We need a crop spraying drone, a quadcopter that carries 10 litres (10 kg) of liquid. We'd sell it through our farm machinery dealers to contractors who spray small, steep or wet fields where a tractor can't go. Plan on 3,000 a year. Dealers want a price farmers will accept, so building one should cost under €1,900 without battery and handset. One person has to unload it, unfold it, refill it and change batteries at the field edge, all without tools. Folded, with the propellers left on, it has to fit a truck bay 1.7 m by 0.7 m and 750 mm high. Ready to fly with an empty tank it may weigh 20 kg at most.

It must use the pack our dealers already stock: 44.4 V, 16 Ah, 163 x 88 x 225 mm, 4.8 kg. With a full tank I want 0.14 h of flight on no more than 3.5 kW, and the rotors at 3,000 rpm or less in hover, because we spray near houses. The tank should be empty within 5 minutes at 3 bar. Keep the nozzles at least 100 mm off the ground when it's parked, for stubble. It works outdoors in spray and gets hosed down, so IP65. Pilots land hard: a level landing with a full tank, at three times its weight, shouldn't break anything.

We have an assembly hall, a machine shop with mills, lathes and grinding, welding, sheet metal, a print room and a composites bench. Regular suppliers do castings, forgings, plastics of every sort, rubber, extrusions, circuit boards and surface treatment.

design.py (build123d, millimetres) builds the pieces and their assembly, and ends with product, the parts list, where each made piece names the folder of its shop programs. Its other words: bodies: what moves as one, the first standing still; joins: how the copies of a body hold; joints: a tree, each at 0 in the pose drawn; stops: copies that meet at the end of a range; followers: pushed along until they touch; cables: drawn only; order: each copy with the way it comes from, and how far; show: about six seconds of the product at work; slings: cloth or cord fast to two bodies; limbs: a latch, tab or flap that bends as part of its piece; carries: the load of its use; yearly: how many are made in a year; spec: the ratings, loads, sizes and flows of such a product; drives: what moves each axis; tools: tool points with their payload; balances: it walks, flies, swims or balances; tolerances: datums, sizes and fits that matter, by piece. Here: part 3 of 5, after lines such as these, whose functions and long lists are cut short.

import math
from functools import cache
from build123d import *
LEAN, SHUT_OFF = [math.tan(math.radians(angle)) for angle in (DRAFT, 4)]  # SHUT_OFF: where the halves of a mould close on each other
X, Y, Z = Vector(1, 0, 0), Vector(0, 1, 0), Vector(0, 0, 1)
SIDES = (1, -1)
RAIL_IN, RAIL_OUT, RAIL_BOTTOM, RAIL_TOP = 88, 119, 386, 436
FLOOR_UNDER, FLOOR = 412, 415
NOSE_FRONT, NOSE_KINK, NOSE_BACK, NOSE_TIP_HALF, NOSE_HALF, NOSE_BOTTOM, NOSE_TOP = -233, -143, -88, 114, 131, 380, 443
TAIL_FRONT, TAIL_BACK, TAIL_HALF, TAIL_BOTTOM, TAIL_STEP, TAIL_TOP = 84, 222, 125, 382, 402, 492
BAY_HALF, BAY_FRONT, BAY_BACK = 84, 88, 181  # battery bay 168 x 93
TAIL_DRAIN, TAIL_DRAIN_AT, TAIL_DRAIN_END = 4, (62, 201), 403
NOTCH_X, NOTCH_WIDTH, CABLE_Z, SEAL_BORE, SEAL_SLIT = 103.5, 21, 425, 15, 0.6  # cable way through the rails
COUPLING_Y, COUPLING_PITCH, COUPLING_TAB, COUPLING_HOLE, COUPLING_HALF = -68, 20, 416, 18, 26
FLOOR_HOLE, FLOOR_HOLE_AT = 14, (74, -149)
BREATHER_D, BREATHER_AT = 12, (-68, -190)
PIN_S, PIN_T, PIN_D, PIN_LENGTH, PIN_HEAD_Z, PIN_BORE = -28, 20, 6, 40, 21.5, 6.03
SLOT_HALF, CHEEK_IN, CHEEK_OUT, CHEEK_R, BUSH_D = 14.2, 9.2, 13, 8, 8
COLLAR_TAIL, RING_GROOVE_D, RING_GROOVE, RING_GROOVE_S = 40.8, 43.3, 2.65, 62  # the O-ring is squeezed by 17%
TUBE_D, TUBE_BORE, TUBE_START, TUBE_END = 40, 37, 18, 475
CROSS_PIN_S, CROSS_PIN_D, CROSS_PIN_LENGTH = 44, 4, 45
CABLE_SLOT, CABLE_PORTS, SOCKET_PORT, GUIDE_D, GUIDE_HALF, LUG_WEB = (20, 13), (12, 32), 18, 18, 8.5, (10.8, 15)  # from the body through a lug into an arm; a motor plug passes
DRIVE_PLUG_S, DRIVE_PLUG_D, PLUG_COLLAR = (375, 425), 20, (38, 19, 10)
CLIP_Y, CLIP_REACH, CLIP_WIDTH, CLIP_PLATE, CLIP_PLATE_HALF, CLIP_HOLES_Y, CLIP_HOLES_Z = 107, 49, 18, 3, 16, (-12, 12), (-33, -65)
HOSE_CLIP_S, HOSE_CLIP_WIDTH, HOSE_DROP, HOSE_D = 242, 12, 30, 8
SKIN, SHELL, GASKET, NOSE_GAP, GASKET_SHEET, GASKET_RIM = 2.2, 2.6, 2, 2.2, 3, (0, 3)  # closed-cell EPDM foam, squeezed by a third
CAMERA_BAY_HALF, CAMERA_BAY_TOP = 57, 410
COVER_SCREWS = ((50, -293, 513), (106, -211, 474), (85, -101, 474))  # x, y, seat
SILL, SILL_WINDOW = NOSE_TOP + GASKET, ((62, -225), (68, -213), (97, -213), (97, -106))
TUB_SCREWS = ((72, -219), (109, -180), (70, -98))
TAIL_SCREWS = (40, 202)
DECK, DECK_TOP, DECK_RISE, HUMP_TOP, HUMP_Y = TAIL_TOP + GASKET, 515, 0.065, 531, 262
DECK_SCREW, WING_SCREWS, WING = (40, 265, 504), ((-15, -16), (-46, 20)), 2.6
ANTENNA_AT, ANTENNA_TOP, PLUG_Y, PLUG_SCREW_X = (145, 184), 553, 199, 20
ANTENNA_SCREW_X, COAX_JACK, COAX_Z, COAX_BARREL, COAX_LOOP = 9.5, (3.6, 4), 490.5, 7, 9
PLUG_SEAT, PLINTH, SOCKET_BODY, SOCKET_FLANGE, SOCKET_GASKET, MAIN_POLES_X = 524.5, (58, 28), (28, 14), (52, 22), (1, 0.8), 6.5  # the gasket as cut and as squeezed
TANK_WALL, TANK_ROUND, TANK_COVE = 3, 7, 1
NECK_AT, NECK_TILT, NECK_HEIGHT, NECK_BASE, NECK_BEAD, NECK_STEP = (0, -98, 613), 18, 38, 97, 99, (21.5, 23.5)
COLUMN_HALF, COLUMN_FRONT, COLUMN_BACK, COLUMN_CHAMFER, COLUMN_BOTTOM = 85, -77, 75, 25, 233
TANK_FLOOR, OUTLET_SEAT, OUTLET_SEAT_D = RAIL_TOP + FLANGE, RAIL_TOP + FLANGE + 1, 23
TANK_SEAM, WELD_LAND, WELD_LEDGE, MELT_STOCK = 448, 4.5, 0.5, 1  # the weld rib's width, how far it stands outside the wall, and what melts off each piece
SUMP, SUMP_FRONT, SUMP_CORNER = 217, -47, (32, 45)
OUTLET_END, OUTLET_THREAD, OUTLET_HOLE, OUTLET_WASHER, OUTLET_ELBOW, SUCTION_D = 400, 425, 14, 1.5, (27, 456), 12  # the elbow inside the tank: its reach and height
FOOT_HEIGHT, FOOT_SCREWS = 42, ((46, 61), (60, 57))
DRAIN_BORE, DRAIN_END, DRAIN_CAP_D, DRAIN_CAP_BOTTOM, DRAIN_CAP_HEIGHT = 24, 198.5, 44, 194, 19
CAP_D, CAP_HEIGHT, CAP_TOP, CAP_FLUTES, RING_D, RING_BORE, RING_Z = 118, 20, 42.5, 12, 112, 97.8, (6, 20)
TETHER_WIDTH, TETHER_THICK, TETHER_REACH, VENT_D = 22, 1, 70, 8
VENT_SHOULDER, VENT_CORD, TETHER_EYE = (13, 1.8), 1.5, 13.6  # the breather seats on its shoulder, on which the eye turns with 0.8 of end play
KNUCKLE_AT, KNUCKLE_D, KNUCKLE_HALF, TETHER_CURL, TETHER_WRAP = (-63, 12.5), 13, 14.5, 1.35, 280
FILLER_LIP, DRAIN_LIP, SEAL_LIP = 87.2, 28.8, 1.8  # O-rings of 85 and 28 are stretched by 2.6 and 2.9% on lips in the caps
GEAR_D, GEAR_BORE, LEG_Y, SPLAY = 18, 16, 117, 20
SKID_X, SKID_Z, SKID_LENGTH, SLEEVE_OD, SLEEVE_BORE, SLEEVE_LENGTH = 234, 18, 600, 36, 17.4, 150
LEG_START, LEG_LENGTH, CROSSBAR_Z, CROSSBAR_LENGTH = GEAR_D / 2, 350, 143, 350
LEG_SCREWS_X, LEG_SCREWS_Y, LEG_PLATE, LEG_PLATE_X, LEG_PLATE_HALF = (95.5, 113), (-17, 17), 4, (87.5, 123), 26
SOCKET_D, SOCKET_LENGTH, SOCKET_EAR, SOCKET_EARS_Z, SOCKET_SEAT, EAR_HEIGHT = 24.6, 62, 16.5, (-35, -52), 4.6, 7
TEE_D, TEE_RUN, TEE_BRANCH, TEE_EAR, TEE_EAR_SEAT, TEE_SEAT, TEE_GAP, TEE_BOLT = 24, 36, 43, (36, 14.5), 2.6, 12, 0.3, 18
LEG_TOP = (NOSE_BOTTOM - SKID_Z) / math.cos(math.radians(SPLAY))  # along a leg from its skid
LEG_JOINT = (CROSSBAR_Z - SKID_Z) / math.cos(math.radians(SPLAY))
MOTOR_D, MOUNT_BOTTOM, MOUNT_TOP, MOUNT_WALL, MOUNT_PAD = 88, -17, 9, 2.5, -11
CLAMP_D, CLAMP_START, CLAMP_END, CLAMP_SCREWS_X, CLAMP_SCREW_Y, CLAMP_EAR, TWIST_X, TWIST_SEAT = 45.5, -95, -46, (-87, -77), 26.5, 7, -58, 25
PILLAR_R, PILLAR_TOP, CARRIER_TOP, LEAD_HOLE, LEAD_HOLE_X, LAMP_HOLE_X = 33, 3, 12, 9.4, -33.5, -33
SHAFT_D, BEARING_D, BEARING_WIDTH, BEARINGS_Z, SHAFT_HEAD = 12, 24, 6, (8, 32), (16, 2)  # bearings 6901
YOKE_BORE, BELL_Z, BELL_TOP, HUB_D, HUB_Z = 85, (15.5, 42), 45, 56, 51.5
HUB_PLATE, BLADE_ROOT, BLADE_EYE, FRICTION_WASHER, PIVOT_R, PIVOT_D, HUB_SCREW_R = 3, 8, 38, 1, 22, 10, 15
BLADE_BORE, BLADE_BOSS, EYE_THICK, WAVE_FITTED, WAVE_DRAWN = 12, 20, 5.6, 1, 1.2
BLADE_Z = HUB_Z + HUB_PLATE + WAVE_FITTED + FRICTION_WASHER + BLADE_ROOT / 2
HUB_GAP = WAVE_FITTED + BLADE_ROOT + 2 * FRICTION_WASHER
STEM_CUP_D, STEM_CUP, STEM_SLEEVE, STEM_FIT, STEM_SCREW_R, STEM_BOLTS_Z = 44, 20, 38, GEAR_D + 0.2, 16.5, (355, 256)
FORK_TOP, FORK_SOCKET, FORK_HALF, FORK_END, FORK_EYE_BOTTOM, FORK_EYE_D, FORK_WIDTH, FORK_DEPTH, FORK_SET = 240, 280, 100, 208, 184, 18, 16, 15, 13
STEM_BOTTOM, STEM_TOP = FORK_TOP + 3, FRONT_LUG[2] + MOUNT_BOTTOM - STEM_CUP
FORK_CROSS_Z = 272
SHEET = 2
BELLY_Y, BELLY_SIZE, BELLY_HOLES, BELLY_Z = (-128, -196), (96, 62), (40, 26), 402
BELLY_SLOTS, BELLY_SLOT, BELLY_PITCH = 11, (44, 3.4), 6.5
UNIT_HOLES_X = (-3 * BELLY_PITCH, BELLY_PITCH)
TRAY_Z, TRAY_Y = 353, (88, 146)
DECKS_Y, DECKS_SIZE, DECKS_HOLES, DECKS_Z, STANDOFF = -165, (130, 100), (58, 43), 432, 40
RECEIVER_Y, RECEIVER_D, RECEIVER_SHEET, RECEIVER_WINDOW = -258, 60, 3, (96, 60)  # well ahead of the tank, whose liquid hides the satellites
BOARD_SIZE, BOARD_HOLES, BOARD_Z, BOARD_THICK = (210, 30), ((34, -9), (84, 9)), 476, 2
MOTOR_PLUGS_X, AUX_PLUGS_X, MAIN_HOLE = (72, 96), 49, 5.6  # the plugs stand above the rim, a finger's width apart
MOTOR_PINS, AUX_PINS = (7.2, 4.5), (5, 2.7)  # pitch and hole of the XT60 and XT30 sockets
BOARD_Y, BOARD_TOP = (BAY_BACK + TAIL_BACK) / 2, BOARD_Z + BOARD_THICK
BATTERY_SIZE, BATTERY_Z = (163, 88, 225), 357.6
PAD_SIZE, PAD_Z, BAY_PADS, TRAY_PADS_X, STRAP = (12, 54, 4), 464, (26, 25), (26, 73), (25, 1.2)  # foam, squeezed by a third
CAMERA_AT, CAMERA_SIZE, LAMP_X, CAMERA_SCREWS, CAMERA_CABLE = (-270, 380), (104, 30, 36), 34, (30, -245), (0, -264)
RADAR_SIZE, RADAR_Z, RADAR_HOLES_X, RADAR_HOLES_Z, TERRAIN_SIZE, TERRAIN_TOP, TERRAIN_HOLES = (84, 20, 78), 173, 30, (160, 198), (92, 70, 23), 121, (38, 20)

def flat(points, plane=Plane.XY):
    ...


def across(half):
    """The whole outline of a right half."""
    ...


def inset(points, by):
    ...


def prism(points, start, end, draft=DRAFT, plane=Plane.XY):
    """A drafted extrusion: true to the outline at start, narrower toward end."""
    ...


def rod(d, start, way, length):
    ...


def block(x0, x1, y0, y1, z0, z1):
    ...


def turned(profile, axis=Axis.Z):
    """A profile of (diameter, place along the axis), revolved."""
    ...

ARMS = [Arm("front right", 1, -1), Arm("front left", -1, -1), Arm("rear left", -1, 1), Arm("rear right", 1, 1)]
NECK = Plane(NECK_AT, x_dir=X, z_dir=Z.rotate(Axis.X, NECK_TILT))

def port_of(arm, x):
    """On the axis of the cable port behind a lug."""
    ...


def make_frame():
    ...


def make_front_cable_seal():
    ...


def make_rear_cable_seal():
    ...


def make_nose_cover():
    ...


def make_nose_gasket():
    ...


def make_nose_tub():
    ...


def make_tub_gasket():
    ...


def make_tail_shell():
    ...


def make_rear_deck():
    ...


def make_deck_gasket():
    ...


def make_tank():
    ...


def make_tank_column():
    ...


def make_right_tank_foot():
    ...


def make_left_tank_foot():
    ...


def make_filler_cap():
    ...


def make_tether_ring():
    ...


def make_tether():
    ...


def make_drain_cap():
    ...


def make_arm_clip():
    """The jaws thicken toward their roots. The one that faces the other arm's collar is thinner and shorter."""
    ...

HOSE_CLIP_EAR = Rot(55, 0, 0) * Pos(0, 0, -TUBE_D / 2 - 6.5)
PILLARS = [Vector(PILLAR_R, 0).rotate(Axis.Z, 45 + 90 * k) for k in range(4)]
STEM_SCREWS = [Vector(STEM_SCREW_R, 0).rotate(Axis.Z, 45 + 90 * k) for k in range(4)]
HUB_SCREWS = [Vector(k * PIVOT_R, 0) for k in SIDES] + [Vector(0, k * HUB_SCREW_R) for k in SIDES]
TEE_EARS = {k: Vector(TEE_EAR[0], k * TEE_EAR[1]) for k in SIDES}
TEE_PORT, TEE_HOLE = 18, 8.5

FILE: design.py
@cache
def make_hose_tee():
    """Push-in tee for 8 mm hose: run along x, branch along z, a fixing hole in each web."""
    with BuildPart() as tee:
        add([rod(14, (-TEE_PORT, 0, 0), X, 2 * TEE_PORT), rod(13.6, (0, 0, 0), Z, TEE_PORT)])
        add(prism(across([(13, 3), (13, 11), (10.5, 13.5)]), -7.1, 7.1, 0, Plane.XZ))
        add([rod(HOSE_D + 0.1, (-TEE_PORT, 0, 0), X, 2 * TEE_PORT), rod(HOSE_D + 0.1, (0, 0, 2), Z, TEE_PORT), *[rod(3.2, (k * TEE_HOLE, -8, TEE_HOLE), Y, 16) for k in SIDES]], mode=Mode.SUBTRACT)
    return tee.part


# ---------------------------------------------------------------- Sheet metal

def rounded_plate(size, holes, thick=SHEET, corner=6):
    """A flat plate with holes of (x, y, diameter)."""
    with BuildPart() as plate:
        with BuildSketch():
            RectangleRounded(*size, corner)
            for x, y, d in holes:
                with Locations((x, y)):
                    Circle(d / 2, mode=Mode.SUBTRACT)
        extrude(amount=thick)
    return plate.part


def four(x, y):
    return [(i * x, k * y) for i in SIDES for k in SIDES]


@cache
def make_belly_plate():
    with BuildPart() as plate:
        add(rounded_plate(BELLY_SIZE, [(*p, 3.4) for p in four(*BELLY_HOLES)]))
        with BuildSketch():
            with GridLocations(BELLY_PITCH, 0, BELLY_SLOTS, 1):
                SlotOverall(*BELLY_SLOT, rotation=90)
        extrude(amount=SHEET, mode=Mode.SUBTRACT)
    return plate.part


@cache
def make_electronics_tray():
    return rounded_plate(DECKS_SIZE, [(*p, 3.4) for p in four(*DECKS_HOLES)])


@cache
def make_receiver_tray():
    """Stands on the standoffs and holds the receiver out in the tip of the nose. Its window leaves the plugs of the flight controller in reach."""
    (wide, deep), tip = [size / 2 for size in DECKS_SIZE], RECEIVER_Y - DECKS_Y - RECEIVER_D / 2
    with BuildPart() as tray:
        with BuildSketch():
            Polygon(*across([(20, tip), (wide, -deep), (wide, deep)]), align=None)
            fillet(vertices(), 6)
            with Locations((0, 6)):
                RectangleRounded(*RECEIVER_WINDOW, 10, mode=Mode.SUBTRACT)
            with Locations(*four(*DECKS_HOLES)):
                Circle(1.7, mode=Mode.SUBTRACT)
        extrude(amount=RECEIVER_SHEET)
    return tray.part


BOARD_SCREWS = [(k * x, y) for x, y in BOARD_HOLES for k in SIDES]


@cache
def make_power_board():
    sockets = [(x, MOTOR_PINS) for x in MOTOR_PLUGS_X] + [(AUX_PLUGS_X, AUX_PINS)]
    holes = [(*p, d) for x, (pitch, d) in sockets for p in four(x, pitch / 2)] + [(k * MAIN_POLES_X, PLUG_Y - BOARD_Y, MAIN_HOLE) for k in SIDES]
    return rounded_plate(BOARD_SIZE, holes + [(*p, 3.2) for p in BOARD_SCREWS], BOARD_THICK, 2)


def folded(path, start, end, plane):
    """Sheet along a centre line of square bends, with an inside radius of one thickness."""
    points = [Vector(p) for p in path]
    runs = [(b - a).normalized() for a, b in zip(points, points[1:])]
    lefts = [Z.cross(run) * (SHEET / 2) for run in runs]
    shifts = [lefts[0], *[a + b for a, b in zip(lefts, lefts[1:])], lefts[-1]]
    section = flat([tuple(p + s)[:2] for p, s in zip(points, shifts)] + [tuple(p - s)[:2] for p, s in zip(points[::-1], shifts[::-1])])
    for point, shift, a, b in zip(points[1:], shifts[1:], runs, runs[1:]):
        inside = math.copysign(1, a.cross(b).Z)
        for at, radius in ((point + shift * inside, SHEET), (point - shift * inside, 2 * SHEET)):
            section = section.fillet_2d(radius, [section.vertices().sort_by_distance(at)[0]])
    return Solid.extrude(plane.offset(start) * section, plane.z_dir * (end - start))


TRAY_PATH = across([(TAIL_HALF - 2, TAIL_BOTTOM - 1), (BAY_HALF, TAIL_BOTTOM - 1), (BAY_HALF, TRAY_Z + 1)])
TRAY_SLOTS, TRAY_SLOT = [(x, y) for x in (-52, 0, 52) for y in (TRAY_Y[0] + 9, LEG_Y, TRAY_Y[1] - 9)], (30, 8)


@cache
def make_battery_tray():
    with BuildPart() as tray:
        add(folded(TRAY_PATH, -TRAY_Y[1], -TRAY_Y[0], Plane.XZ))
        with BuildSketch(Plane.XY.offset(TRAY_Z - 1)):
            with Locations(*TRAY_SLOTS):
                SlotOverall(*TRAY_SLOT)
            with Locations(*[(k * x, LEG_Y + y) for k in SIDES for x in LEG_SCREWS_X for y in LEG_SCREWS_Y]):
                Circle(2.5)
        extrude(amount=40, mode=Mode.SUBTRACT)
    return tray.part


CAMERA_PATH = across([(CAMERA_SIZE[0] / 2 + 1, CAMERA_AT[1] - 7), (CAMERA_SIZE[0] / 2 + 1, CAMERA_BAY_TOP - 1)])
CAMERA_BRACKET_Y = (CAMERA_AT[0] - 7, CAMERA_SCREWS[1] + 7)


@cache
def make_camera_bracket():
    with BuildPart() as bracket:
        add(folded(CAMERA_PATH, -CAMERA_BRACKET_Y[1], -CAMERA_BRACKET_Y[0], Plane.XZ))
        holes = [rod(3.4, (k * CAMERA_SCREWS[0], CAMERA_SCREWS[1], CAMERA_BAY_TOP - 3), Z, 4) for k in SIDES] + [rod(FLOOR_HOLE, (*CAMERA_CABLE, CAMERA_BAY_TOP - 3), Z, 4)]
        add(holes + [rod(3.4, (-60, *CAMERA_AT), X, 120)], mode=Mode.SUBTRACT)
    return bracket.part


# The radar bracket lies about the axis of its crossbar, facing -y
RADAR_BACK, RADAR_FOOT, RADAR_LEG = -GEAR_D / 2 - 1.5, 36, 10
RADAR_PATH = [(RADAR_BACK - 1, RADAR_HOLES_Z[1] + 8), (RADAR_BACK - 1, TERRAIN_TOP + 1), (RADAR_FOOT, TERRAIN_TOP + 1)]
TERRAIN_Y, RADAR_SILL = 14, 133


@cache
def make_radar_bracket():
    half = TERRAIN_HOLES[0] + RADAR_LEG / 2
    with BuildPart() as bracket:
        add(folded(RADAR_PATH, -half, half, Plane.YZ))
        add(block(RADAR_LEG - half, half - RADAR_LEG, -30, 60, 100, RADAR_SILL), mode=Mode.SUBTRACT)
        holes = [rod(3.4, (k * RADAR_HOLES_X, -20, z), Y, 12) for k in SIDES for z in RADAR_HOLES_Z] + [rod(12, (0, -20, RADAR_Z), Y, 12)]
        add(holes + [rod(3.4, (x, TERRAIN_Y + y, TERRAIN_TOP - 1), Z, 4) for x, y in four(TERRAIN_HOLES[0], TERRAIN_HOLES[1] / 2)], mode=Mode.SUBTRACT)
    return bracket.part


# ---------------------------------------------------------------- Bought units

def case(size, corner=4, edge=1.0):
    """A housing that stands on z = 0."""
    with BuildPart() as box:
        with BuildSketch():
            RectangleRounded(size[0], size[1], corner)
        extrude(amount=size[2])
        chamfer(box.edges().group_by(Axis.Z)[-1], edge)
    return box.part


@cache
def make_ring(outside, bore, height):
    """A washer, spacer, insert or collar on z = 0."""
    return turned([(bore, 0), (outside, 0), (outside, height), (bore, height)])


@cache
def make_bush(outside, bore, height, edge=0.3):
    """A ring on z = 0 that is pressed in, with a lead-in at both ends."""
    return turned([(bore, 0), (outside - 2 * edge, 0), (outside, edge), (outside, height - edge), (outside - 2 * edge, height), (bore, height)])


CONTROLLER_SIZE = (46, 13)


@cache
def make_speed_controller():
    with BuildPart() as controller:
        Cylinder(CONTROLLER_SIZE[0] / 2, CONTROLLER_SIZE[1], align=(Align.CENTER, Align.CENTER, Align.MIN))
        chamfer(controller.edges().sort_by(Axis.Z)[-1], 1)
    return controller.part


@cache
def make_drive_plug():
    """Socket and plug, mated, along the arm. They join the loom to the pigtail of the speed controller."""
    (start, end), d = DRIVE_PLUG_S, DRIVE_PLUG_D
    middle = (start + end) / 2
    with BuildPart() as plug:
        add(turned([(0, start), (d - 7, start), (d, start + 5), (d, middle - 4), (d + 3, middle - 3), (d + 3, middle + 3), (d, middle + 4), (d, end - 5), (d - 7, end), (0, end)], Axis.X))
        add(block(middle - 3, middle + 9, -3, 3, 0, d / 2 + 3))  # key and latch
    return plug.part


@cache
def make_plug_collar():
    """Keeps the drive's plug from rattling in the tube, and slides with it."""
    outside, bore, thick = PLUG_COLLAR
    with BuildPart() as collar:
        with BuildSketch():
            Circle(outside / 2)
            Circle(bore / 2, mode=Mode.SUBTRACT)
        extrude(amount=thick)
    return collar.part


@cache
def make_arm_lamp():
    with BuildPart() as lamp:
        add(Pos(-57, 0, -17) * Rot(180, 0, 0) * case((18, 18, 11), 5, 2))
        add(rod(CLAMP_D, (CLAMP_START, 0, 0), X, 60), mode=Mode.SUBTRACT)
    return lamp.part


BATTERY_Y, BATTERY_TOP = (BAY_FRONT + BAY_BACK) / 2, BATTERY_Z + BATTERY_SIZE[2]


def make_battery():
    _, deep, high = BATTERY_SIZE
    with BuildPart() as battery:
        add(case(BATTERY_SIZE, 8, 3))
        with BuildSketch(Plane.XZ):  # carrying strap
            with Locations((5, high + 12)):
                RectangleRounded(100, 62, 20)
                RectangleRounded(90, 50, 15, mode=Mode.SUBTRACT)
        extrude(amount=9, both=True)
        add([block(k * 45 - 3, k * 45 + 3, j * (deep / 2 - 1), j * deep, 12, high - 12) for k in (-1.4, -1, 1, 1.4) for j in SIDES], mode=Mode.SUBTRACT)
    return battery.part


@cache
def make_battery_pad():
    wide, long, thick = PAD_SIZE
    with BuildPart() as pad:
        with BuildSketch():
            RectangleRounded(wide, long, 3)
        extrude(amount=thick)
    return pad.part


def make_battery_strap():
    """Runs over the pack, down its faces and through two slots of the tray."""
    (wide, thick), front, back = STRAP, BATTERY_Y - BATTERY_SIZE[1] / 2, BATTERY_Y + BATTERY_SIZE[1] / 2
    near, far = TRAY_SLOTS[0][1] + TRAY_SLOT[1] / 2, TRAY_SLOTS[2][1] - TRAY_SLOT[1] / 2
    inside = [(front, BATTERY_TOP), (front, BATTERY_Z), (near, BATTERY_Z), (near, TRAY_Z), (far, TRAY_Z), (far, BATTERY_Z), (back, BATTERY_Z), (back, BATTERY_TOP)]
    with BuildPart() as strap:
        with BuildSketch(Plane.YZ):
            Polygon(*inset(inside, -thick), align=None)
            Polygon(*inside, align=None, mode=Mode.SUBTRACT)
        extrude(amount=wide / 2, both=True)
        add(Pos(0, BATTERY_Y - 26, BATTERY_TOP) * case((wide + 7, 22, 7), 3, 1.5))  # cam buckle
    return strap.part


SOCKET_SEAT_Z = -SKIN - SOCKET_GASKET[1]


def make_battery_socket():
    """Stands on the power board, soldered by two posts. The deck comes down over its nose, and two screws in blind holes draw the deck onto its gasket."""
    foot = BOARD_TOP - PLUG_SEAT
    with BuildPart() as socket:
        add([Pos(0, 0, SOCKET_SEAT_Z - 8) * case((*SOCKET_FLANGE, 8), 3, 0.3), Pos(0, 0, foot) * case((*SOCKET_BODY, 3 - foot), 1, 0.8)])
        add([rod(MAIN_HOLE - 0.2, (k * MAIN_POLES_X, 0, foot), -Z, BOARD_THICK + 2) for k in SIDES])
        add([block(-12, 12, -5, 5, -14, 3), *[rod(3, (k * PLUG_SCREW_X, 0, SOCKET_SEAT_Z), -Z, 6.5) for k in SIDES]], mode=Mode.SUBTRACT)
    return socket.part


def make_socket_gasket():
    with BuildPart() as gasket:
        with BuildSketch():
            RectangleRounded(*[size - 0.6 for size in SOCKET_FLANGE], 3)
            RectangleRounded(*SOCKET_BODY, 1, mode=Mode.SUBTRACT)
            with Locations(*[(k * PLUG_SCREW_X, 0) for k in SIDES]):
                Circle(1.6, mode=Mode.SUBTRACT)
        extrude(amount=SOCKET_GASKET[0])
    return gasket.part


def make_battery_plug():
    with BuildPart() as plug:
        add([Pos(0, 0, 3) * case((SOCKET_BODY[0] + 2, SOCKET_BODY[1] + 2, 22), 4, 2), block(-12.03, 12.03, -5.03, 5.03, -14, 3)])
    return plug.part


def make_drain_valve():
    """Lets condensate out of the power compartment."""
    return turned([(2.5, FLOOR), (TAIL_DRAIN + 0.2, FLOOR), (TAIL_DRAIN + 0.2, TAIL_DRAIN_END + 2), (2, TAIL_DRAIN_END), (0.6, TAIL_DRAIN_END), (2.5, TAIL_DRAIN_END + 4)])


PLUG_HEIGHT, PLUG_BEND = 24, 15


@cache
def make_plug_pair(length, width):
    with BuildPart() as plug:  # keyed by two cut corners
        with BuildSketch():
            Rectangle(width, length)
            chamfer(vertices().group_by(Axis.Y)[-1], width / 3)
        extrude(amount=PLUG_HEIGHT)
    return plug.part


@cache
def make_antenna():
    high = ANTENNA_TOP - DECK - WING
    with BuildPart() as antenna:
        add(turned([(0, 0), (28, 0), (28, 10), (24, 13), (23.5, high - 1), (21.5, high), (0, high)]))
        add([rod(COAX_JACK[0], (0, 0, 0), Z, COAX_JACK[1]), *[rod(3, (k * ANTENNA_SCREW_X, 0, 0), Z, 7) for k in SIDES]], mode=Mode.SUBTRACT)  # jack and screw holes
    return antenna.part


@cache
def make_antenna_plug():
    """Snaps into the antenna from under the deck."""
    (d, deep), drop = COAX_JACK, COAX_Z - DECK - WING
    with BuildPart() as plug:
        add(turned([(0, drop - 2.2), (6, drop - 2.2), (6, 0), (d + 0.03, 0), (d + 0.03, deep - 0.8), (d - 0.6, deep - 0.5), (0, deep - 0.5)]))
        add(rod(d, (0, 0, drop), -Y, COAX_BARREL))
    return plug.part


def make_camera():
    wide, deep, high = CAMERA_SIZE
    with BuildPart() as camera:
        with BuildSketch(Plane.XZ):
            RectangleRounded(wide, high, 13)
        extrude(amount=deep / 2, both=True)
        chamfer(camera.edges().group_by(Axis.Y)[0], 2)
        add([rod(20, (x, -deep / 2, 0), Y, 2) for x in (-LAMP_X, 0, LAMP_X)] + [rod(3, (k * wide / 2, 0, 0), X * -k, 8) for k in SIDES], mode=Mode.SUBTRACT)
    return camera.part


@cache
def make_lens():
    return turned([(0, 0), (19.9, 0), (19.9, 2), (14, 3.2), (0, 3.6)])


def screw_head(at, way):
    """On the housing of a bought unit."""
    return Plane(at, z_dir=way) * (turned([(0, -0.5), (5, -0.5), (5, 1), (4, 1.6), (0, 1.6)]) - hexagon(2, 0.4, 2))


@cache
def make_radar():
    wide, deep, high = RADAR_SIZE
    with BuildPart() as radar:  # back at z = 0
        add([case((wide, high, deep - 5), 9, 0.5), case((wide - 9, high - 5, deep), 10, 1.5)])
        add([rod(7, (x, y, 0), Z, deep - 3) for x, y in four(wide / 2 - 2, high / 2 - 22) + four(wide / 2 - 8, high / 2 - 2)] + [rod(9, (0, high / 2 - 2, 7), Y, 8)])
        add([screw_head((x, y, deep - 3), Z) for x, y in four(wide / 2 - 2, high / 2 - 22) + four(wide / 2 - 8, high / 2 - 2)])
        add([rod(3, (k * RADAR_HOLES_X, z - RADAR_Z, 0), Z, 8) for k in SIDES for z in RADAR_HOLES_Z], mode=Mode.SUBTRACT)
    return radar.part


def make_terrain_radar():
    with BuildPart() as radar:  # back at z = 0
        add(case(TERRAIN_SIZE, 5, 1.5))
        add([screw_head((x, y, TERRAIN_SIZE[2] / 2), Y * math.copysign(1, y)) for x, y in four(TERRAIN_SIZE[0] / 2 - 13, TERRAIN_SIZE[1] / 2)])
        add([rod(3, (x, y, 0), Z, 8) for x, y in four(TERRAIN_HOLES[0], TERRAIN_HOLES[1] / 2)], mode=Mode.SUBTRACT)
    return radar.part


@cache
def make_p_clip():
    """About the axis of its crossbar, its tab upward."""
    tab = RADAR_HOLES_Z[0] - CROSSBAR_Z
    with BuildPart() as clip:
        add([rod(-2 * RADAR_BACK, (-6, 0, 0), X, 12), block(-6, 6, RADAR_BACK, RADAR_BACK + 2, 0, tab + 5)])
        add([rod(GEAR_D, (-7, 0, 0), X, 14), rod(3.4, (0, -12, tab), Y, 6)], mode=Mode.SUBTRACT)
    return clip.part


PUMP_Z, PUMP_HALF, PUMP_HEAD, PUMP_BELL, SUCTION_Z = BELLY_Z - 21, 21, (-30, 14), (26, 52), 372
PORT_DEPTH = 8  # push-in ports


def make_pump():
    (x0, x1), low = PUMP_HEAD, PUMP_Z - PUMP_HALF
    with BuildPart() as pump:
        add(block(x0, x1, -PUMP_HALF, PUMP_HALF, low, BELLY_Z))
        chamfer(pump.edges().filter_by(Axis.X), 3)
        add([rod(39, (x1, 0, PUMP_Z), X, PUMP_BELL[0] - x1 - 1), rod(30, (x1, 0, PUMP_Z), X, PUMP_BELL[1] - x1 - 3), rod(15.5, (0, PUMP_HALF, SUCTION_Z), Y, 5), rod(12, (x0, 0, PUMP_Z + 5), -X, 6)])
        add([rod(SUCTION_D + 0.1, (0, PUMP_HALF + 5, SUCTION_Z), -Y, PORT_DEPTH), rod(HOSE_D + 0.1, (x0 - 6, 0, PUMP_Z + 5), X, PORT_DEPTH)], mode=Mode.SUBTRACT)
        add([rod(3, (x, 0, BELLY_Z), -Z, 7) for x in UNIT_HOLES_X] + [rod(8, (0, -4, SUCTION_Z), Y, 40), rod(8, (0, 0, SUCTION_Z - 4), Z, 23), rod(6, (0, 0, PUMP_Z + 5), -X, 40)], mode=Mode.SUBTRACT)
    return pump.part


def make_pump_bell():
    x0, x1 = PUMP_BELL
    return turned([(30.2, x0), (39, x0), (39, x1 - 2), (35, x1), (0, x1), (0, x1 - 3), (30.2, x1 - 3)], Axis.X)


METER_Z, METER_OUT, BELLY_TEE_Z = BELLY_Z - 10, 56, 363


def make_flow_meter():
    with BuildPart() as meter:
        add([Pos(-6, 0, BELLY_Z) * Rot(180, 0, 0) * case((38, 30, 22), 8, 2), rod(13, (-33, 0, METER_Z), X, METER_OUT + 39), rod(HOSE_D + 0.1, (METER_OUT, 0, METER_Z), -Z, METER_Z - BELLY_TEE_Z - 8)])
        add([rod(3, (x, 0, BELLY_Z), -Z, 7) for x in UNIT_HOLES_X] + [rod(HOSE_D + 0.1, (-33, 0, METER_Z), X, PORT_DEPTH), rod(5, (-33, 0, METER_Z), X, METER_OUT + 35), rod(4.8, (METER_OUT, 0, METER_Z), -Z, 30)], mode=Mode.SUBTRACT)
    return meter.part


COUPLING_TOP = COUPLING_TAB - 2.8


def make_tank_coupling():
    with BuildPart() as coupling:  # with a funnel for the tank's outlet, and a filter bowl under it
        add(turned([(0, 344), (38, 344), (42, 346), (42, 363), (30, 365), (30, COUPLING_TOP - 7), (34, COUPLING_TOP - 7), (34, COUPLING_TOP), (17, COUPLING_TOP), (12.2, COUPLING_TOP - 4), (12.2, 396), (9, 396), (9, 366), (0, 366)]))
        add([Rot(0, 0, 30 * k) * block(20, 22, -2, 2, 346, 362) for k in range(12)] + [rod(15.5, (0, -10, SUCTION_Z), -Y, 12)])
        add(rod(SUCTION_D + 0.1, (0, -22, SUCTION_Z), Y, PORT_DEPTH), mode=Mode.SUBTRACT)
        add([rod(3, (x, y, COUPLING_TOP), -Z, 7) for x, y in four(COUPLING_PITCH / 2, COUPLING_PITCH / 2)] + [rod(8, (0, 0, SUCTION_Z), -Y, 30)], mode=Mode.SUBTRACT)
    return coupling.part


STRAINER_TOP = 246


def make_strainer():
    """Snaps into the drain under the cap. Its hose is long enough to let it hang clear, for rinsing it and flushing the sump."""
    seat = DRAIN_END + TANK_WALL
    with BuildPart() as strainer:
        add(turned([(19, DRAIN_END - 1), (DRAIN_BORE + 1.4, DRAIN_END - 1), (DRAIN_BORE + 1.4, DRAIN_END), (DRAIN_BORE - 0.1, DRAIN_END), (DRAIN_BORE - 0.1, seat), (DRAIN_BORE + 0.7, seat + 0.4), (22, seat + 2.8), (22, SUMP + 10), (19, SUMP + 13), (19, STRAINER_TOP),
                    (SUCTION_D + 0.1, STRAINER_TOP), (SUCTION_D + 0.1, STRAINER_TOP - 14), (9, STRAINER_TOP - 14), (9, SUMP + 11), (19, SUMP + 7)]))
        add([Rot(0, 0, 60 * k) * block(-12, 12, -4, 4, seat + 3, SUMP + 6) for k in range(3)], mode=Mode.SUBTRACT)  # windows; their mesh is not drawn
    return strainer.part


def make_tank_outlet():
    """Bulkhead elbow, set in from inside the tank. Its nose holds a valve that shuts when the tank is lifted out."""
    (reach, high), seat = OUTLET_ELBOW, OUTLET_SEAT + OUTLET_WASHER - 0.3
    with BuildPart() as outlet:
        add(turned([(0, OUTLET_END), (9, OUTLET_END), (11.9, OUTLET_END + 3), (11.9, OUTLET_THREAD), (OUTLET_HOLE, OUTLET_THREAD), (OUTLET_HOLE, seat), (20, seat), (20, seat + 2), (15, seat + 2), (15, high), (0, high)]))
        add(rod(19, (0, -8, high), Y, reach + 8))
        add([rod(7.5, (0, 0, OUTLET_END), Z, high - OUTLET_END), rod(9, (0, -4, high), Y, reach + 4), rod(SUCTION_D + 0.1, (0, reach, high), -Y, 14)], mode=Mode.SUBTRACT)
    return outlet.part


VENT_GROOVE = 0.77 * VENT_CORD


def make_vent():
    (d, high), groove = VENT_SHOULDER, VENT_D + 2.6 * VENT_CORD
    return turned([(2, -7), (VENT_D, -7), (VENT_D, VENT_GROOVE), (groove, VENT_GROOVE), (groove, 0), (d, 0), (d, high), (26, high), (26, high + 1.5), (22, high + 3), (2, high + 3)])


BREATHER_STUD = 10


def make_breather():
    """Its membrane faces down in the pump tunnel. It lets the nose breathe, so that the barometer reads the outside air."""
    with BuildPart() as breather:
        add([hexagon(17, -3.5, 0), turned([(0, -7), (13, -7), (16, -3.5), (BREATHER_D, -3.5), (BREATHER_D, BREATHER_STUD), (0, BREATHER_STUD)])])
        add([rod(6, (0, 0, -5.5), Z, 20), *[rod(1.6, way * -9 - Z * 4.8, way, 18) for way in (X, Y)]], mode=Mode.SUBTRACT)
    return breather.part


@cache
def make_module(size):
    return case(size)


def make_satellite_receiver():
    return turned([(0, 0), (RECEIVER_D, 0), (RECEIVER_D, 9), (RECEIVER_D - 10, 15), (0, 16)])


@cache
def make_grommet(panel):
    return turned([(10, -1.5), (17, -1.5), (17, 0), (FLOOR_HOLE, 0), (FLOOR_HOLE, panel), (17, panel), (17, panel + 1.5), (10, panel + 1.5)])


@cache
def make_port_bush():
    with BuildPart() as bush:  # slit, so that it goes over the leads
        with BuildSketch():
            SlotOverall(*[size + 0.4 for size in CABLE_SLOT])
            Circle(4.5, mode=Mode.SUBTRACT)
            Rectangle(CABLE_SLOT[0], 0.2, align=(Align.MIN, Align.CENTER), mode=Mode.SUBTRACT)
        extrude(amount=6)
    return bush.part


@cache
def make_lead_bush():
    high = CARRIER_TOP - MOUNT_TOP
    return turned([(8, -1), (11, -1), (11, 0), (LEAD_HOLE, 0), (LEAD_HOLE, high + 0.5), (8, high + 0.5)])


@cache
def make_o_ring(bore, cord):
    return Solid.make_torus((bore + cord) / 2, cord / 2)


# ---------------------------------------------------------------- Standard parts

def hexagon(flats, z0, z1):
    return prism([tuple(Vector(flats / math.sqrt(3), 0).rotate(Axis.Z, 60 * k))[:2] for k in range(6)], z0, z1, 0)


@cache
def make_cap_screw(d, length):
    head, key = {3: (5.5, 2.5), 4: (7, 3), 5: (8.5, 4)}[d]
    return turned([(0, -length), (0.77 * d, -length), (d, 0.12 * d - length), (d, 0), (head, 0), (head, 0.9 * d), (0.9 * head, d), (0, d)]) - hexagon(key, 0.45 * d, d)


@cache
def make_button_screw(d, length):
    head, high = 1.9 * d, 0.55 * d
    return turned([(0, -length), (0.77 * d, -length), (d, 0.12 * d - length), (d, 0), (head, 0), (head, 0.15 * high), (0.75 * head, 0.65 * high), (0.45 * head, high), (0, high)]) - hexagon(0.62 * d, 0.3 * high, high)


@cache
def make_tapping_screw(d, length):
    head, high = 1.9 * d, 0.83 * d
    with BuildPart() as screw:
        add(turned([(0, -length), (0.2 * d, -length), (d, 0.8 * d - length), (d, 0), (head, 0), (head, 0.58 * high), (0.65 * head, high), (0, high)]))
        add([block(-a, a, -b, b, 0.46 * high, high) for a, b in ((0.5 * d, 0.1 * d), (0.1 * d, 0.5 * d))], mode=Mode.SUBTRACT)
    return screw.part


@cache
def make_lock_nut(d):
    flats, body, high = {3: (5.5, 2.4, 4), 5: (8, 4.7, 6.2)}[d]
    return hexagon(flats, 0, body) + turned([(0, body), (0.95 * flats, body), (0.8 * flats, high), (0, high)]) - rod(d, (0, 0, 0), Z, high)


@cache
def make_insert():
    return turned([(3, -5), (4, -5), (4, 0), (3, 0)])


@cache
def make_thin_nut(d, flats, high):
    return hexagon(flats, 0, high) - rod(d, (0, 0, 0), Z, high)


@cache
def make_hinge_pin():
    return turned([(0, -PIN_LENGTH - 9.5), (4, -PIN_LENGTH - 9.5), (5, -PIN_LENGTH - 9), (5, -PIN_LENGTH), (PIN_D - 0.6, -PIN_LENGTH), (PIN_D - 0.02, 0.3 - PIN_LENGTH), (PIN_D - 0.02, 0), (10, 0), (10, 4.5), (0, 4.5)]) - hexagon(3, 2, 4.5)


@cache
def make_hinge_bush():
    return turned([(PIN_D + 0.64, -4), (BUSH_D - 0.56, -4), (BUSH_D + 0.04, -3.7), (BUSH_D + 0.04, 0), (12, 0), (12, 1), (PIN_D + 0.64, 1), (PIN_D + 0.04, 0.7), (PIN_D + 0.04, -3.7)])


@cache
def make_wave_washer():
    rise = (WAVE_DRAWN - 0.25) / 2
    rims = [Edge.make_spline([(X * r).rotate(Axis.Z, a) + Z * rise * (1 + math.cos(math.radians(3 * a))) for a in range(0, 360, 10)], periodic=True) for r in (5.1, 8)]
    with BuildPart() as washer:
        extrude(Face.make_surface_from_curves(*rims), 0.25, Z)
    return washer.part


@cache
def make_standoff():
    return hexagon(5.5, 0, STANDOFF) + rod(3, (0, 0, 0), -Z, 6) - rod(3, (0, 0, STANDOFF), -Z, 8)


# ---------------------------------------------------------------- Where the copies lie

def facing(at, out=Z):
    return Plane(at, z_dir=out).location


DOWN = Rot(180, 0, 0)
HERE = [Location()]
ON_RIB = Pos(0, 0, 2 * MELT_STOCK)  # tank and column are drawn with their melt stock, which the weld takes up
FILLER = Plane(ON_RIB * NECK.location)
FRONT_ARMS = ARMS[:2]
LEGS = [Pos(side * SKID_X, end * LEG_Y, SKID_Z) * Rot(0, 0, 90 - 90 * side) * Rot(0, -SPLAY, 0) for side in SIDES for end in SIDES]
MOTORS = [arm.motor for arm in ARMS]
ROTORS = [motor * Rot(0, 0, 90) for motor in MOTORS]
PIVOTS = [rotor * Rot(0, 0, turn) * Pos(PIVOT_R, 0, BLADE_Z) for rotor in ROTORS for turn in (0, 180)]
FORKS = [arm.motor * Pos(0, 0, -arm.z) for arm in FRONT_ARMS]
NOZZLES = [fork * Pos(k * FORK_HALF, FORK_SET, 0) * Rot(0, 0, 90 - 90 * k) for fork in FORKS for k in SIDES]
CLIPS = [Pos(arm.clip) * Rot(0, 0, 90 - 90 * arm.side) * Rot(90 - 90 * arm.end, 0, 0) for arm in ARMS]
HOSE_CLIPS = [arm.place * Pos(HOSE_CLIP_S, 0, 0) * Rot(0, 0, 90 + 90 * arm.hand) for arm in FRONT_ARMS]
SOCKETS = [leg * Pos(0, 0, LEG_TOP) for leg in LEGS]
SKID_TEES = [Plane(leg.position, leg.z_axis.direction, leg.x_axis.direction).location for leg in LEGS]
BAR_TEES = [Plane((leg * Pos(0, 0, LEG_JOINT)).position, -X * (side := math.copysign(1, leg.position.X)), Y * side).location for leg in LEGS]
SKID_HALVES = [tee * side for tee in SKID_TEES for side in (Location(), DOWN)]
TEE_BOLTS = SKID_TEES + [tee * Pos(TEE_BOLT, 0) for tee in BAR_TEES]
RADARS = [Pos(0, -LEG_Y, 0), Pos(0, LEG_Y, 0) * Rot(0, 0, 180)]

STEM_SEATS = [TEE_D / 2 - LEAN * run for run in (STEM_TOP - STEM_BOLTS_Z[0], STEM_BOLTS_Z[1] - FORK_TOP, FORK_CROSS_Z - FORK_TOP)]
HOSE_TEES = [fork * Pos(-arm.side * TEE_HOLE, STEM_SEATS[1] + 7.1, STEM_BOLTS_Z[1] - TEE_HOLE) for arm, fork in zip(FRONT_ARMS, FORKS)] + [Pos(METER_OUT, BELLY_Y[1], BELLY_TEE_Z)]
TEE_PORTS = [Rot(0, 90, 0) * Pos(0, 0, TEE_PORT), Rot(0, -90, 0) * Pos(0, 0, TEE_PORT), Pos(0, 0, TEE_PORT)]
LOWER_TRAY, UPPER_TRAY = DECKS_Z + SHEET, DECKS_Z + SHEET + STANDOFF + RECEIVER_SHEET
ANTENNAS = [Pos(k * ANTENNA_AT[0], ANTENNA_AT[1], DECK + WING) for k in SIDES]
BOARD_FEET = [Pos(x, BOARD_Y + y, BOARD_Z - STANDOFF) for x, y in BOARD_SCREWS]
CONTROLLER_BOX, MODULE_BOX = (72, 48, 17), (44, 28, 14)
BAY_WALLS = [(Vector(x, BATTERY_Y + k * (BAY_BACK - BATTERY_Y)), Y * k) for x, k in four(BAY_PADS[0], 1)] + [(Vector(k * BAY_HALF, BATTERY_Y + y), X * k) for k, y in four(1, BAY_PADS[1])]
FLIGHT_Y, MODULE_AT = DECKS_Y + 16, (26, DECKS_Y - 32)

AT = {
    "Frame": HERE,
    "Front cable seal": [Pos(k * NOTCH_X, NOSE_BACK - 0.1, FLOOR) * Rot(90, 0, 0) for k in SIDES],
    "Rear cable seal": [Pos(k * NOTCH_X, TAIL_FRONT + 3.5, FLOOR) * Rot(90, 0, 0) for k in SIDES],
    "Floor grommet": [Pos(*FLOOR_HOLE_AT, FLOOR_UNDER)],
    "Port bush": [Plane(port_of(arm, 118 if arm.end < 0 else 120), Y, X * arm.side).location for arm in ARMS],
    "Drain valve": [Pos(*TAIL_DRAIN_AT, 0)],
    "Nose breather": [Pos(*BREATHER_AT, FLOOR_UNDER)],
    "Breather nut": [Pos(*BREATHER_AT, FLOOR)],
    "Tub gasket": [Pos(0, 0, NOSE_TOP)],
    "Nose tub": HERE,
    "Tub screw": [Pos(k * x, y, SILL + SHELL) for x, y in TUB_SCREWS for k in SIDES],
    "Nose gasket": HERE,
    "Nose cover": HERE,
    "Cover screw": [Pos(k * x, y, z) for x, y, z in COVER_SCREWS for k in SIDES],
    "Tail shell": HERE,
    "Tail screw": [Pos(k * TAIL_SCREWS[0], TAIL_SCREWS[1], TAIL_STEP - SHELL) * DOWN for k in SIDES],
    "Deck gasket": [Pos(0, 0, TAIL_TOP)],
    "Rear deck": HERE,
    "Deck screw": [Pos(k * DECK_SCREW[0], *DECK_SCREW[1:]) for k in SIDES] + [Pos(arm.at(s, t, DECK + WING - arm.z)) for arm in ARMS[2:] for s, t in WING_SCREWS],
    "Antenna": ANTENNAS,
    "Antenna screw": [antenna * Pos(k * ANTENNA_SCREW_X, 0, -WING) * DOWN for antenna in ANTENNAS for k in SIDES],
    "Antenna plug": ANTENNAS,
    "Arm clip": CLIPS,
    "Clip screw": [clip * Pos(CLIP_PLATE - CLIP_REACH - abs(y) * LEAN, y, z) * Rot(0, 90, 0) for clip in CLIPS for y in CLIP_HOLES_Y for z in CLIP_HOLES_Z],
    # Electrics
    "Battery": [Pos(0, BATTERY_Y, BATTERY_Z)],
    "Battery strap": HERE,
    "Bay pad": [Plane(at + Z * PAD_Z + out * (PAD_Z - RAIL_TOP) * LEAN, Z.cross(out), Z * LEAN - out).location for at, out in BAY_WALLS],
    "Tray pad": [Pos(k * x, sum(TRAY_Y) / 2 + 2, TRAY_Z + SHEET) for x in TRAY_PADS_X for k in SIDES],
    "Battery tray": HERE,
    "Battery socket": [Pos(0, PLUG_Y, PLUG_SEAT)],
    "Socket gasket": [Pos(0, PLUG_Y, PLUG_SEAT + SOCKET_SEAT_Z)],
    "Battery socket screw": [Pos(k * PLUG_SCREW_X, PLUG_Y, PLUG_SEAT) for k in SIDES],
    "Battery plug": [Pos(0, PLUG_Y, PLUG_SEAT)],
    "Power board": [Pos(0, BOARD_Y, BOARD_Z)],
    "Board screw": [Pos(x, BOARD_Y + y, BOARD_TOP) for x, y in BOARD_SCREWS],
    "Motor plug": [Pos(k * x, BOARD_Y, BOARD_TOP) for x in MOTOR_PLUGS_X for k in SIDES],
    "Auxiliary plug": [Pos(k * AUX_PLUGS_X, BOARD_Y, BOARD_TOP) for k in SIDES],
    "Tray insert": [Pos(x, DECKS_Y + y, DECKS_Z) for x, y in four(*DECKS_HOLES)] + BOARD_FEET,
    "Electronics tray": [Pos(0, DECKS_Y, DECKS_Z)],
    "Receiver tray": [Pos(0, DECKS_Y, UPPER_TRAY - RECEIVER_SHEET)],
    "Standoff": [Pos(x, DECKS_Y + y, LOWER_TRAY) for x, y in four(*DECKS_HOLES)] + BOARD_FEET,
    "Tray screw": [Pos(x, DECKS_Y + y, UPPER_TRAY) for x, y in four(*DECKS_HOLES)],
    "Flight controller": [Pos(0, FLIGHT_Y, LOWER_TRAY)],
    "Power module": [Pos(-MODULE_AT[0], MODULE_AT[1], LOWER_TRAY)],
    "Radio": [Pos(*MODULE_AT, LOWER_TRAY)],
    "Satellite receiver": [Pos(0, RECEIVER_Y, UPPER_TRAY)],
    "Camera bracket": HERE,
    "Camera bracket screw": [Pos(k * CAMERA_SCREWS[0], CAMERA_SCREWS[1], CAMERA_BAY_TOP - SHEET) * DOWN for k in SIDES],
    "Camera grommet": [Pos(*CAMERA_CABLE, CAMERA_BAY_TOP - SHEET)],
    "Camera": [Pos(0, *CAMERA_AT)],
    "Camera lens": [facing((0, CAMERA_AT[0] - CAMERA_SIZE[1] / 2 + 2, CAMERA_AT[1]), -Y)],
    "Camera lamp": [facing((k * LAMP_X, CAMERA_AT[0] - CAMERA_SIZE[1] / 2 + 2, CAMERA_AT[1]), -Y) for k in SIDES],
    "Camera screw": [facing((k * (CAMERA_SIZE[0] / 2 + SHEET), *CAMERA_AT), X * k) for k in SIDES],
    "Radar bracket": RADARS,
    "Obstacle radar": [radar * Pos(0, RADAR_BACK - SHEET, RADAR_Z) * Rot(90, 0, 0) for radar in RADARS],
    "Radar screw": [radar * facing((k * RADAR_HOLES_X, RADAR_BACK + 2 * (z == RADAR_HOLES_Z[0]), z), Y) for radar in RADARS for z in RADAR_HOLES_Z for k in SIDES],
    "Radar clip": [radar * Pos(k * RADAR_HOLES_X, 0, CROSSBAR_Z) for radar in RADARS for k in SIDES],
    "Terrain radar": [RADARS[0] * Pos(0, TERRAIN_Y, TERRAIN_TOP) * DOWN],
    "Terrain radar screw": [RADARS[0] * Pos(x, TERRAIN_Y + y, TERRAIN_TOP + SHEET) for x, y in four(TERRAIN_HOLES[0], TERRAIN_HOLES[1] / 2)],
    # Tank and pump
    "Tank": [ON_RIB],
    "Tank column": HERE,
    "Right tank foot": [Pos(0, -1, COLUMN_BOTTOM) * Rot(0, 0, turn) for turn in (0, 180)],
    "Left tank foot": [Pos(0, -1, COLUMN_BOTTOM) * Rot(0, 0, turn) for turn in (0, 180)],
    "Foot screw": [Pos(u, v - 1, COLUMN_BOTTOM - 2.5) * DOWN for at in FOOT_SCREWS for u, v in four(*at)],
    "Tether ring": [FILLER.location],
    "Filler seal": [FILLER.location * Pos(0, 0, NECK_HEIGHT + 1)],
    "Filler cap": [FILLER.location],
    "Tether": [FILLER.location],
    "Tether bolt": [FILLER.location * facing((KNUCKLE_HALF, *KNUCKLE_AT), X)],
    "Tether nut": [FILLER.location * facing((-KNUCKLE_HALF, *KNUCKLE_AT), -X)],
    "Cap vent": [FILLER.location * Pos(0, 0, CAP_TOP)],
    "Vent seal": [FILLER.location * Pos(0, 0, CAP_TOP + VENT_GROOVE / 2)],
    "Drain cap": [Pos(0, 0, DRAIN_CAP_BOTTOM)],
    "Drain seal": [Pos(0, 0, DRAIN_END - 1)],
    "Strainer": HERE,
    "Tank outlet": [Pos(0, COUPLING_Y, 0)],
    "Outlet seal": [Pos(0, COUPLING_Y, OUTLET_SEAT)],
    "Outlet nut": [Pos(0, COUPLING_Y, RAIL_TOP) * DOWN],
    "Tank coupling": [Pos(0, COUPLING_Y, 0)],
    "Coupling screw": [Pos(x, COUPLING_Y + y, COUPLING_TAB) for x, y in four(COUPLING_PITCH / 2, COUPLING_PITCH / 2)],
    "Belly plate": [Pos(0, y, BELLY_Z) for y in BELLY_Y],
    "Belly screw": [Pos(u, y + v, BELLY_Z) * DOWN for y in BELLY_Y for u, v in four(*BELLY_HOLES)],
    "Unit screw": [Pos(x, y, BELLY_Z + SHEET) for y in BELLY_Y for x in UNIT_HOLES_X],
    "Pump": [Pos(0, BELLY_Y[0], 0)],
    "Pump bell": [Pos(0, BELLY_Y[0], PUMP_Z)],
    "Flow meter": [Pos(0, BELLY_Y[1], 0)],
    "Hose tee": HOSE_TEES,
    "Tee collar": [tee * port for tee in HOSE_TEES for port in TEE_PORTS],
    # Landing gear
    "Leg": LEGS,
    "Leg socket": SOCKETS,
    "Leg screw": [Pos(u, v + y, NOSE_BOTTOM - LEG_PLATE) * DOWN for x in LEG_SCREWS_X for u, v in four(x, LEG_Y) for y in LEG_SCREWS_Y],
    "Skid": [Plane((leg.position.X, 0, SKID_Z), leg.z_axis.direction, Y).location for leg in LEGS[::2]],
    "Skid sleeve": [facing((x, y, SKID_Z), Y * math.copysign(1, y)) for x, y in four(SKID_X, SKID_LENGTH / 2 - SLEEVE_LENGTH)],
    "Crossbar": [Plane((0, end * LEG_Y, CROSSBAR_Z), Z, X).location for end in SIDES],
    "Skid tee half": SKID_HALVES,
    "Right crossbar tee half": BAR_TEES,
    "Left crossbar tee half": [tee * DOWN for tee in BAR_TEES],
    "Socket bolt": [socket * Pos(SOCKET_EAR, SOCKET_SEAT, z) * Rot(-90, 0, 0) for socket in SOCKETS for z in SOCKET_EARS_Z],
    "Socket nut": [socket * Pos(SOCKET_EAR, -SOCKET_SEAT, z) * Rot(90, 0, 0) for socket in SOCKETS for z in SOCKET_EARS_Z],
    "Tee screw": [half * Pos(TEE_EARS[1] + Z * TEE_EAR_SEAT) for half in SKID_HALVES] + [tee * Pos(at + Z * TEE_EAR_SEAT) for tee in BAR_TEES for at in TEE_EARS.values()],
    "Tee bolt": [bolt * Pos(0, 0, TEE_SEAT) for bolt in TEE_BOLTS],
    "Tee nut": [bolt * Pos(0, 0, -TEE_SEAT) * DOWN for bolt in TEE_BOLTS],
    # Arms
    "Hinge pin": [Pos(arm.pin + Z * PIN_HEAD_Z) for arm in ARMS],
    "Hinge nut": [Pos(arm.pin + Z * (PIN_HEAD_Z - PIN_LENGTH)) * DOWN for arm in ARMS],
    "Hinge bush": [facing(arm.pin + Z * k * CHEEK_OUT, Z * k) for arm in ARMS for k in SIDES],
    "Arm socket": [arm.place * Rot(90 - 90 * arm.hand, 0, 0) for arm in ARMS],
    "Arm tube": [arm.place for arm in ARMS],
    "Tube seal": [facing(arm.at(TUBE_END), -arm.along) for arm in ARMS],
    "Drive plug": [arm.place for arm in ARMS],
    "Plug collar": [facing(arm.at(DRIVE_PLUG_S[0] + 7), arm.along) for arm in ARMS],
    "Cross pin": [Pos(arm.at(CROSS_PIN_S, 0, -CROSS_PIN_LENGTH / 2)) for arm in ARMS],
    "Lead guide": [Pos(arm.pin - Z * GUIDE_HALF) for arm in ARMS],
    "Collar ring": [arm.lock * Pos(0, 0, RING_GROOVE_S + RING_GROOVE / 2) for arm in ARMS],
    "Lock collar": [arm.lock for arm in ARMS],
    "Motor mount": MOTORS,
    "Clamp screw": [motor * Pos(x, k * CLAMP_SCREW_Y, CLAMP_EAR - 2) for motor in MOTORS for x in CLAMP_SCREWS_X for k in SIDES],
    "Twist screw": [motor * Pos(TWIST_X, 0, TWIST_SEAT) for motor in MOTORS],
    "Speed controller": [motor * Pos(0, 0, MOUNT_PAD) for motor in MOTORS],
    "Arm lamp": MOTORS,
    "Stator carrier": MOTORS,
    "Lead bush": [motor * Pos(LEAD_HOLE_X, 0, MOUNT_TOP) for motor in MOTORS],
    "Motor screw": [motor * Pos(p + Z * MOUNT_BOTTOM) * DOWN for motor in MOTORS for p in PILLARS],
    "Motor stator": MOTORS,
    "Bearing outer ring": [motor * Pos(0, 0, z) for motor in MOTORS for z in BEARINGS_Z],
    "Bearing inner ring": [motor * Pos(0, 0, z) for motor in MOTORS for z in BEARINGS_Z],
    "Motor shaft": ROTORS,
    "Shaft shim": [rotor * Pos(0, 0, BEARINGS_Z[0]) for rotor in ROTORS],
    "Shaft washer": [rotor * Pos(0, 0, BEARINGS_Z[0] - 1.2) for rotor in ROTORS],
    "Shaft screw": [rotor * Pos(0, 0, BEARINGS_Z[0] - 1.2) * DOWN for rotor in ROTORS],
    "Bell cap": ROTORS,
    "Magnet ring": ROTORS,
    "Hub plate": [rotor * Pos(0, 0, z) for rotor in ROTORS for z in (HUB_Z, HUB_Z + HUB_PLATE + HUB_GAP)],
    "Hub spacer": [rotor * Pos(p + Z * (HUB_Z + HUB_PLATE)) for rotor in ROTORS for p in HUB_SCREWS],
    "Hub screw": [rotor * Pos(p + Z * (HUB_Z + 2 * HUB_PLATE + HUB_GAP)) for rotor in ROTORS for p in HUB_SCREWS],
    "Wave washer": [pivot * Pos(0, 0, -BLADE_ROOT / 2 - FRICTION_WASHER - WAVE_FITTED) for pivot in PIVOTS],
    "Friction washer": [pivot * Pos(0, 0, z) for pivot in PIVOTS for z in (-BLADE_ROOT / 2 - FRICTION_WASHER, BLADE_ROOT / 2)],
    "Blade bush": [pivot * Pos(0, 0, 0.1 - BLADE_ROOT / 2) for pivot in PIVOTS],
    "CCW blade": [pivot for k, pivot in enumerate(PIVOTS) if ARMS[k // 2].hand > 0],
    "CW blade": [pivot for k, pivot in enumerate(PIVOTS) if ARMS[k // 2].hand < 0],
    # Spray forks, on the front arms
    "Hose clip": HOSE_CLIPS,
    "Hose clip bolt": [clip * HOSE_CLIP_EAR * facing(Y * 3.8, Y) for clip in HOSE_CLIPS],
    "Hose clip nut": [clip * HOSE_CLIP_EAR * facing(Y * -3.8, -Y) for clip in HOSE_CLIPS],
    "Stem mount": FORKS,
    "Stem mount screw": [fork * Pos(p + Z * STEM_TOP) * DOWN for fork in FORKS for p in STEM_SCREWS],
    "Stem": FORKS,
    "Stem bolt": [fork * facing((0, STEM_SEATS[0], STEM_BOLTS_Z[0]), Y) for fork in FORKS],
    "Fork bolt": [fork * facing((0, STEM_SEATS[1] + 14.2, STEM_BOLTS_Z[1]), Y) for fork in FORKS],
    "Stem nut": [fork * facing((0, -seat, z), -Y) for fork in FORKS for seat, z in zip(STEM_SEATS, STEM_BOLTS_Z)],
    "Cross bolt": [fork * facing((STEM_SEATS[2], 0, FORK_CROSS_Z), X) for fork in FORKS],
    "Cross nut": [fork * facing((-STEM_SEATS[2], 0, FORK_CROSS_Z), -X) for fork in FORKS],
    "Fork": FORKS,
    "Nozzle": NOZZLES,
    "Nozzle nut": [nozzle * Pos(0, 0, FORK_EYE_BOTTOM) * Rot(0, 0, 30) * DOWN for nozzle in NOZZLES],
    "Nozzle cap": NOZZLES,
    "Hose ferrule": NOZZLES,
}

if __name__ == "__main__":
    assembly = Compound(children=[
        *[at * make_frame() for at in AT["Frame"]],  # Frame
        *[at * make_front_cable_seal() for at in AT["Front cable seal"]],  # Front cable seal
        *[at * make_rear_cable_seal() for at in AT["Rear cable seal"]],  # Rear cable seal
        *[at * make_grommet(FLOOR - FLOOR_UNDER) for at in AT["Floor grommet"]],  # Floor grommet
        *[at * make_port_bush() for at in AT["Port bush"]],  # Port bush
        *[at * make_drain_valve() for at in AT["Drain valve"]],  # Drain valve
        *[at * make_breather() for at in AT["Nose breather"]],  # Nose breather
        *[at * make_thin_nut(BREATHER_D, 15, 5) for at in AT["Breather nut"]],  # Breather nut
        *[at * make_tub_gasket() for at in AT["Tub gasket"]],  # Tub gasket
        *[at * make_nose_tub() for at in AT["Nose tub"]],  # Nose tub
        *[at * make_tapping_screw(2.9, 9.5) for at in AT["Tub screw"]],  # Tub screw
        *[at * make_nose_gasket() for at in AT["Nose gasket"]],  # Nose gasket
        *[at * make_nose_cover() for at in AT["Nose cover"]],  # Nose cover
        *[at * make_tapping_screw(2.9, 9.5) for at in AT["Cover screw"]],  # Cover screw
        *[at * make_tail_shell() for at in AT["Tail shell"]],  # Tail shell
        *[at * make_tapping_screw(2.9, 9.5) for at in AT["Tail screw"]],  # Tail screw
        *[at * make_deck_gasket() for at in AT["Deck gasket"]],  # Deck gasket
        *[at * make_rear_deck() for at in AT["Rear deck"]],  # Rear deck
        *[at * make_tapping_screw(2.9, 9.5) for at in AT["Deck screw"]],  # Deck screw
        *[at * make_antenna() for at in AT["Antenna"]],  # Antenna
        *[at * make_button_screw(3, 8) for at in AT["Antenna screw"]],  # Antenna screw
        *[at * make_antenna_plug() for at in AT["Antenna plug"]],  # Antenna plug
        *[at * make_arm_clip() for at in AT["Arm clip"]],  # Arm clip
        *[at * make_tapping_screw(2.9, 9.5) for at in AT["Clip screw"]],  # Clip screw
        *[at * make_battery() for at in AT["Battery"]],  # Battery
        *[at * make_battery_strap() for at in AT["Battery strap"]],  # Battery strap
        *[at * make_battery_pad() for at in AT["Bay pad"]],  # Bay pad
        *[at * make_battery_pad() for at in AT["Tray pad"]],  # Tray pad
        *[at * make_battery_tray() for at in AT["Battery tray"]],  # Battery tray
        *[at * make_battery_socket() for at in AT["Battery socket"]],  # Battery socket
        *[at * make_socket_gasket() for at in AT["Socket gasket"]],  # Socket gasket
        *[at * make_button_screw(3, 8) for at in AT["Battery socket screw"]],  # Battery socket screw
        *[at * make_battery_plug() for at in AT["Battery plug"]],  # Battery plug
        *[at * make_power_board() for at in AT["Power board"]],  # Power board
        *[at * make_button_screw(3, 8) for at in AT["Board screw"]],  # Board screw
        *[at * make_plug_pair(15.6, 8.2) for at in AT["Motor plug"]],  # Motor plug
        *[at * make_plug_pair(10.2, 5.2) for at in AT["Auxiliary plug"]],  # Auxiliary plug
        *[at * make_insert() for at in AT["Tray insert"]],  # Tray insert
        *[at * make_electronics_tray() for at in AT["Electronics tray"]],  # Electronics tray
        *[at * make_receiver_tray() for at in AT["Receiver tray"]],  # Receiver tray
        *[at * make_standoff() for at in AT["Standoff"]],  # Standoff
        *[at * make_button_screw(3, 8) for at in AT["Tray screw"]],  # Tray screw
        *[at * make_module(CONTROLLER_BOX) for at in AT["Flight controller"]],  # Flight controller
        *[at * make_module(MODULE_BOX) for at in AT["Power module"]],  # Power module
        *[at * make_module(MODULE_BOX) for at in AT["Radio"]],  # Radio
        *[at * make_satellite_receiver() for at in AT["Satellite receiver"]],  # Satellite receiver
        *[at * make_camera_bracket() for at in AT["Camera bracket"]],  # Camera bracket
        *[at * make_tapping_screw(2.9, 9.5) for at in AT["Camera bracket screw"]],  # Camera bracket screw
        *[at * make_grommet(SHEET + SHELL) for at in AT["Camera grommet"]],  # Camera grommet
        *[at * make_camera() for at in AT["Camera"]],  # Camera
        *[at * make_lens() for at in AT["Camera lens"]],  # Camera lens
        *[at * make_lens() for at in AT["Camera lamp"]],  # Camera lamp
        *[at * make_button_screw(3, 8) for at in AT["Camera screw"]],  # Camera screw
        *[at * make_radar_bracket() for at in AT["Radar bracket"]],  # Radar bracket
        *[at * make_radar() for at in AT["Obstacle radar"]],  # Obstacle radar
        *[at * make_button_screw(3, 8) for at in AT["Radar screw"]],  # Radar screw
        *[at * make_p_clip() for at in AT["Radar clip"]],  # Radar clip
        *[at * make_terrain_radar() for at in AT["Terrain radar"]],  # Terrain radar
        *[at * make_button_screw(3, 8) for at in AT["Terrain radar screw"]],  # Terrain radar screw
        *[at * make_tank() for at in AT["Tank"]],  # Tank
        *[at * make_tank_column() for at in AT["Tank column"]],  # Tank column
        *[at * make_right_tank_foot() for at in AT["Right tank foot"]],  # Right tank foot
        *[at * make_left_tank_foot() for at in AT["Left tank foot"]],  # Left tank foot
        *[at * make_tapping_screw(2.9, 9.5) for at in AT["Foot screw"]],  # Foot screw
        *[at * make_tether_ring() for at in AT["Tether ring"]],  # Tether ring
        *[at * make_o_ring(FILLER_LIP, 2.5) for at in AT["Filler seal"]],  # Filler seal
        *[at * make_filler_cap() for at in AT["Filler cap"]],  # Filler cap
        *[at * make_tether() for at in AT["Tether"]],  # Tether
        *[at * make_cap_screw(3, 35) for at in AT["Tether bolt"]],  # Tether bolt
        *[at * make_lock_nut(3) for at in AT["Tether nut"]],  # Tether nut
        *[at * make_vent() for at in AT["Cap vent"]],  # Cap vent
        *[at * make_o_ring(VENT_D, VENT_CORD) for at in AT["Vent seal"]],  # Vent seal
        *[at * make_drain_cap() for at in AT["Drain cap"]],  # Drain cap
        *[at * make_o_ring(DRAIN_LIP, 2.5) for at in AT["Drain seal"]],  # Drain seal
        *[at * make_strainer() for at in AT["Strainer"]],  # Strainer
        *[at * make_tank_outlet() for at in AT["Tank outlet"]],  # Tank outlet
        *[at * make_ring(20, OUTLET_HOLE, OUTLET_WASHER) for at in AT["Outlet seal"]],  # Outlet seal
        *[at * make_thin_nut(OUTLET_HOLE, 19, 6) for at in AT["Outlet nut"]],  # Outlet nut
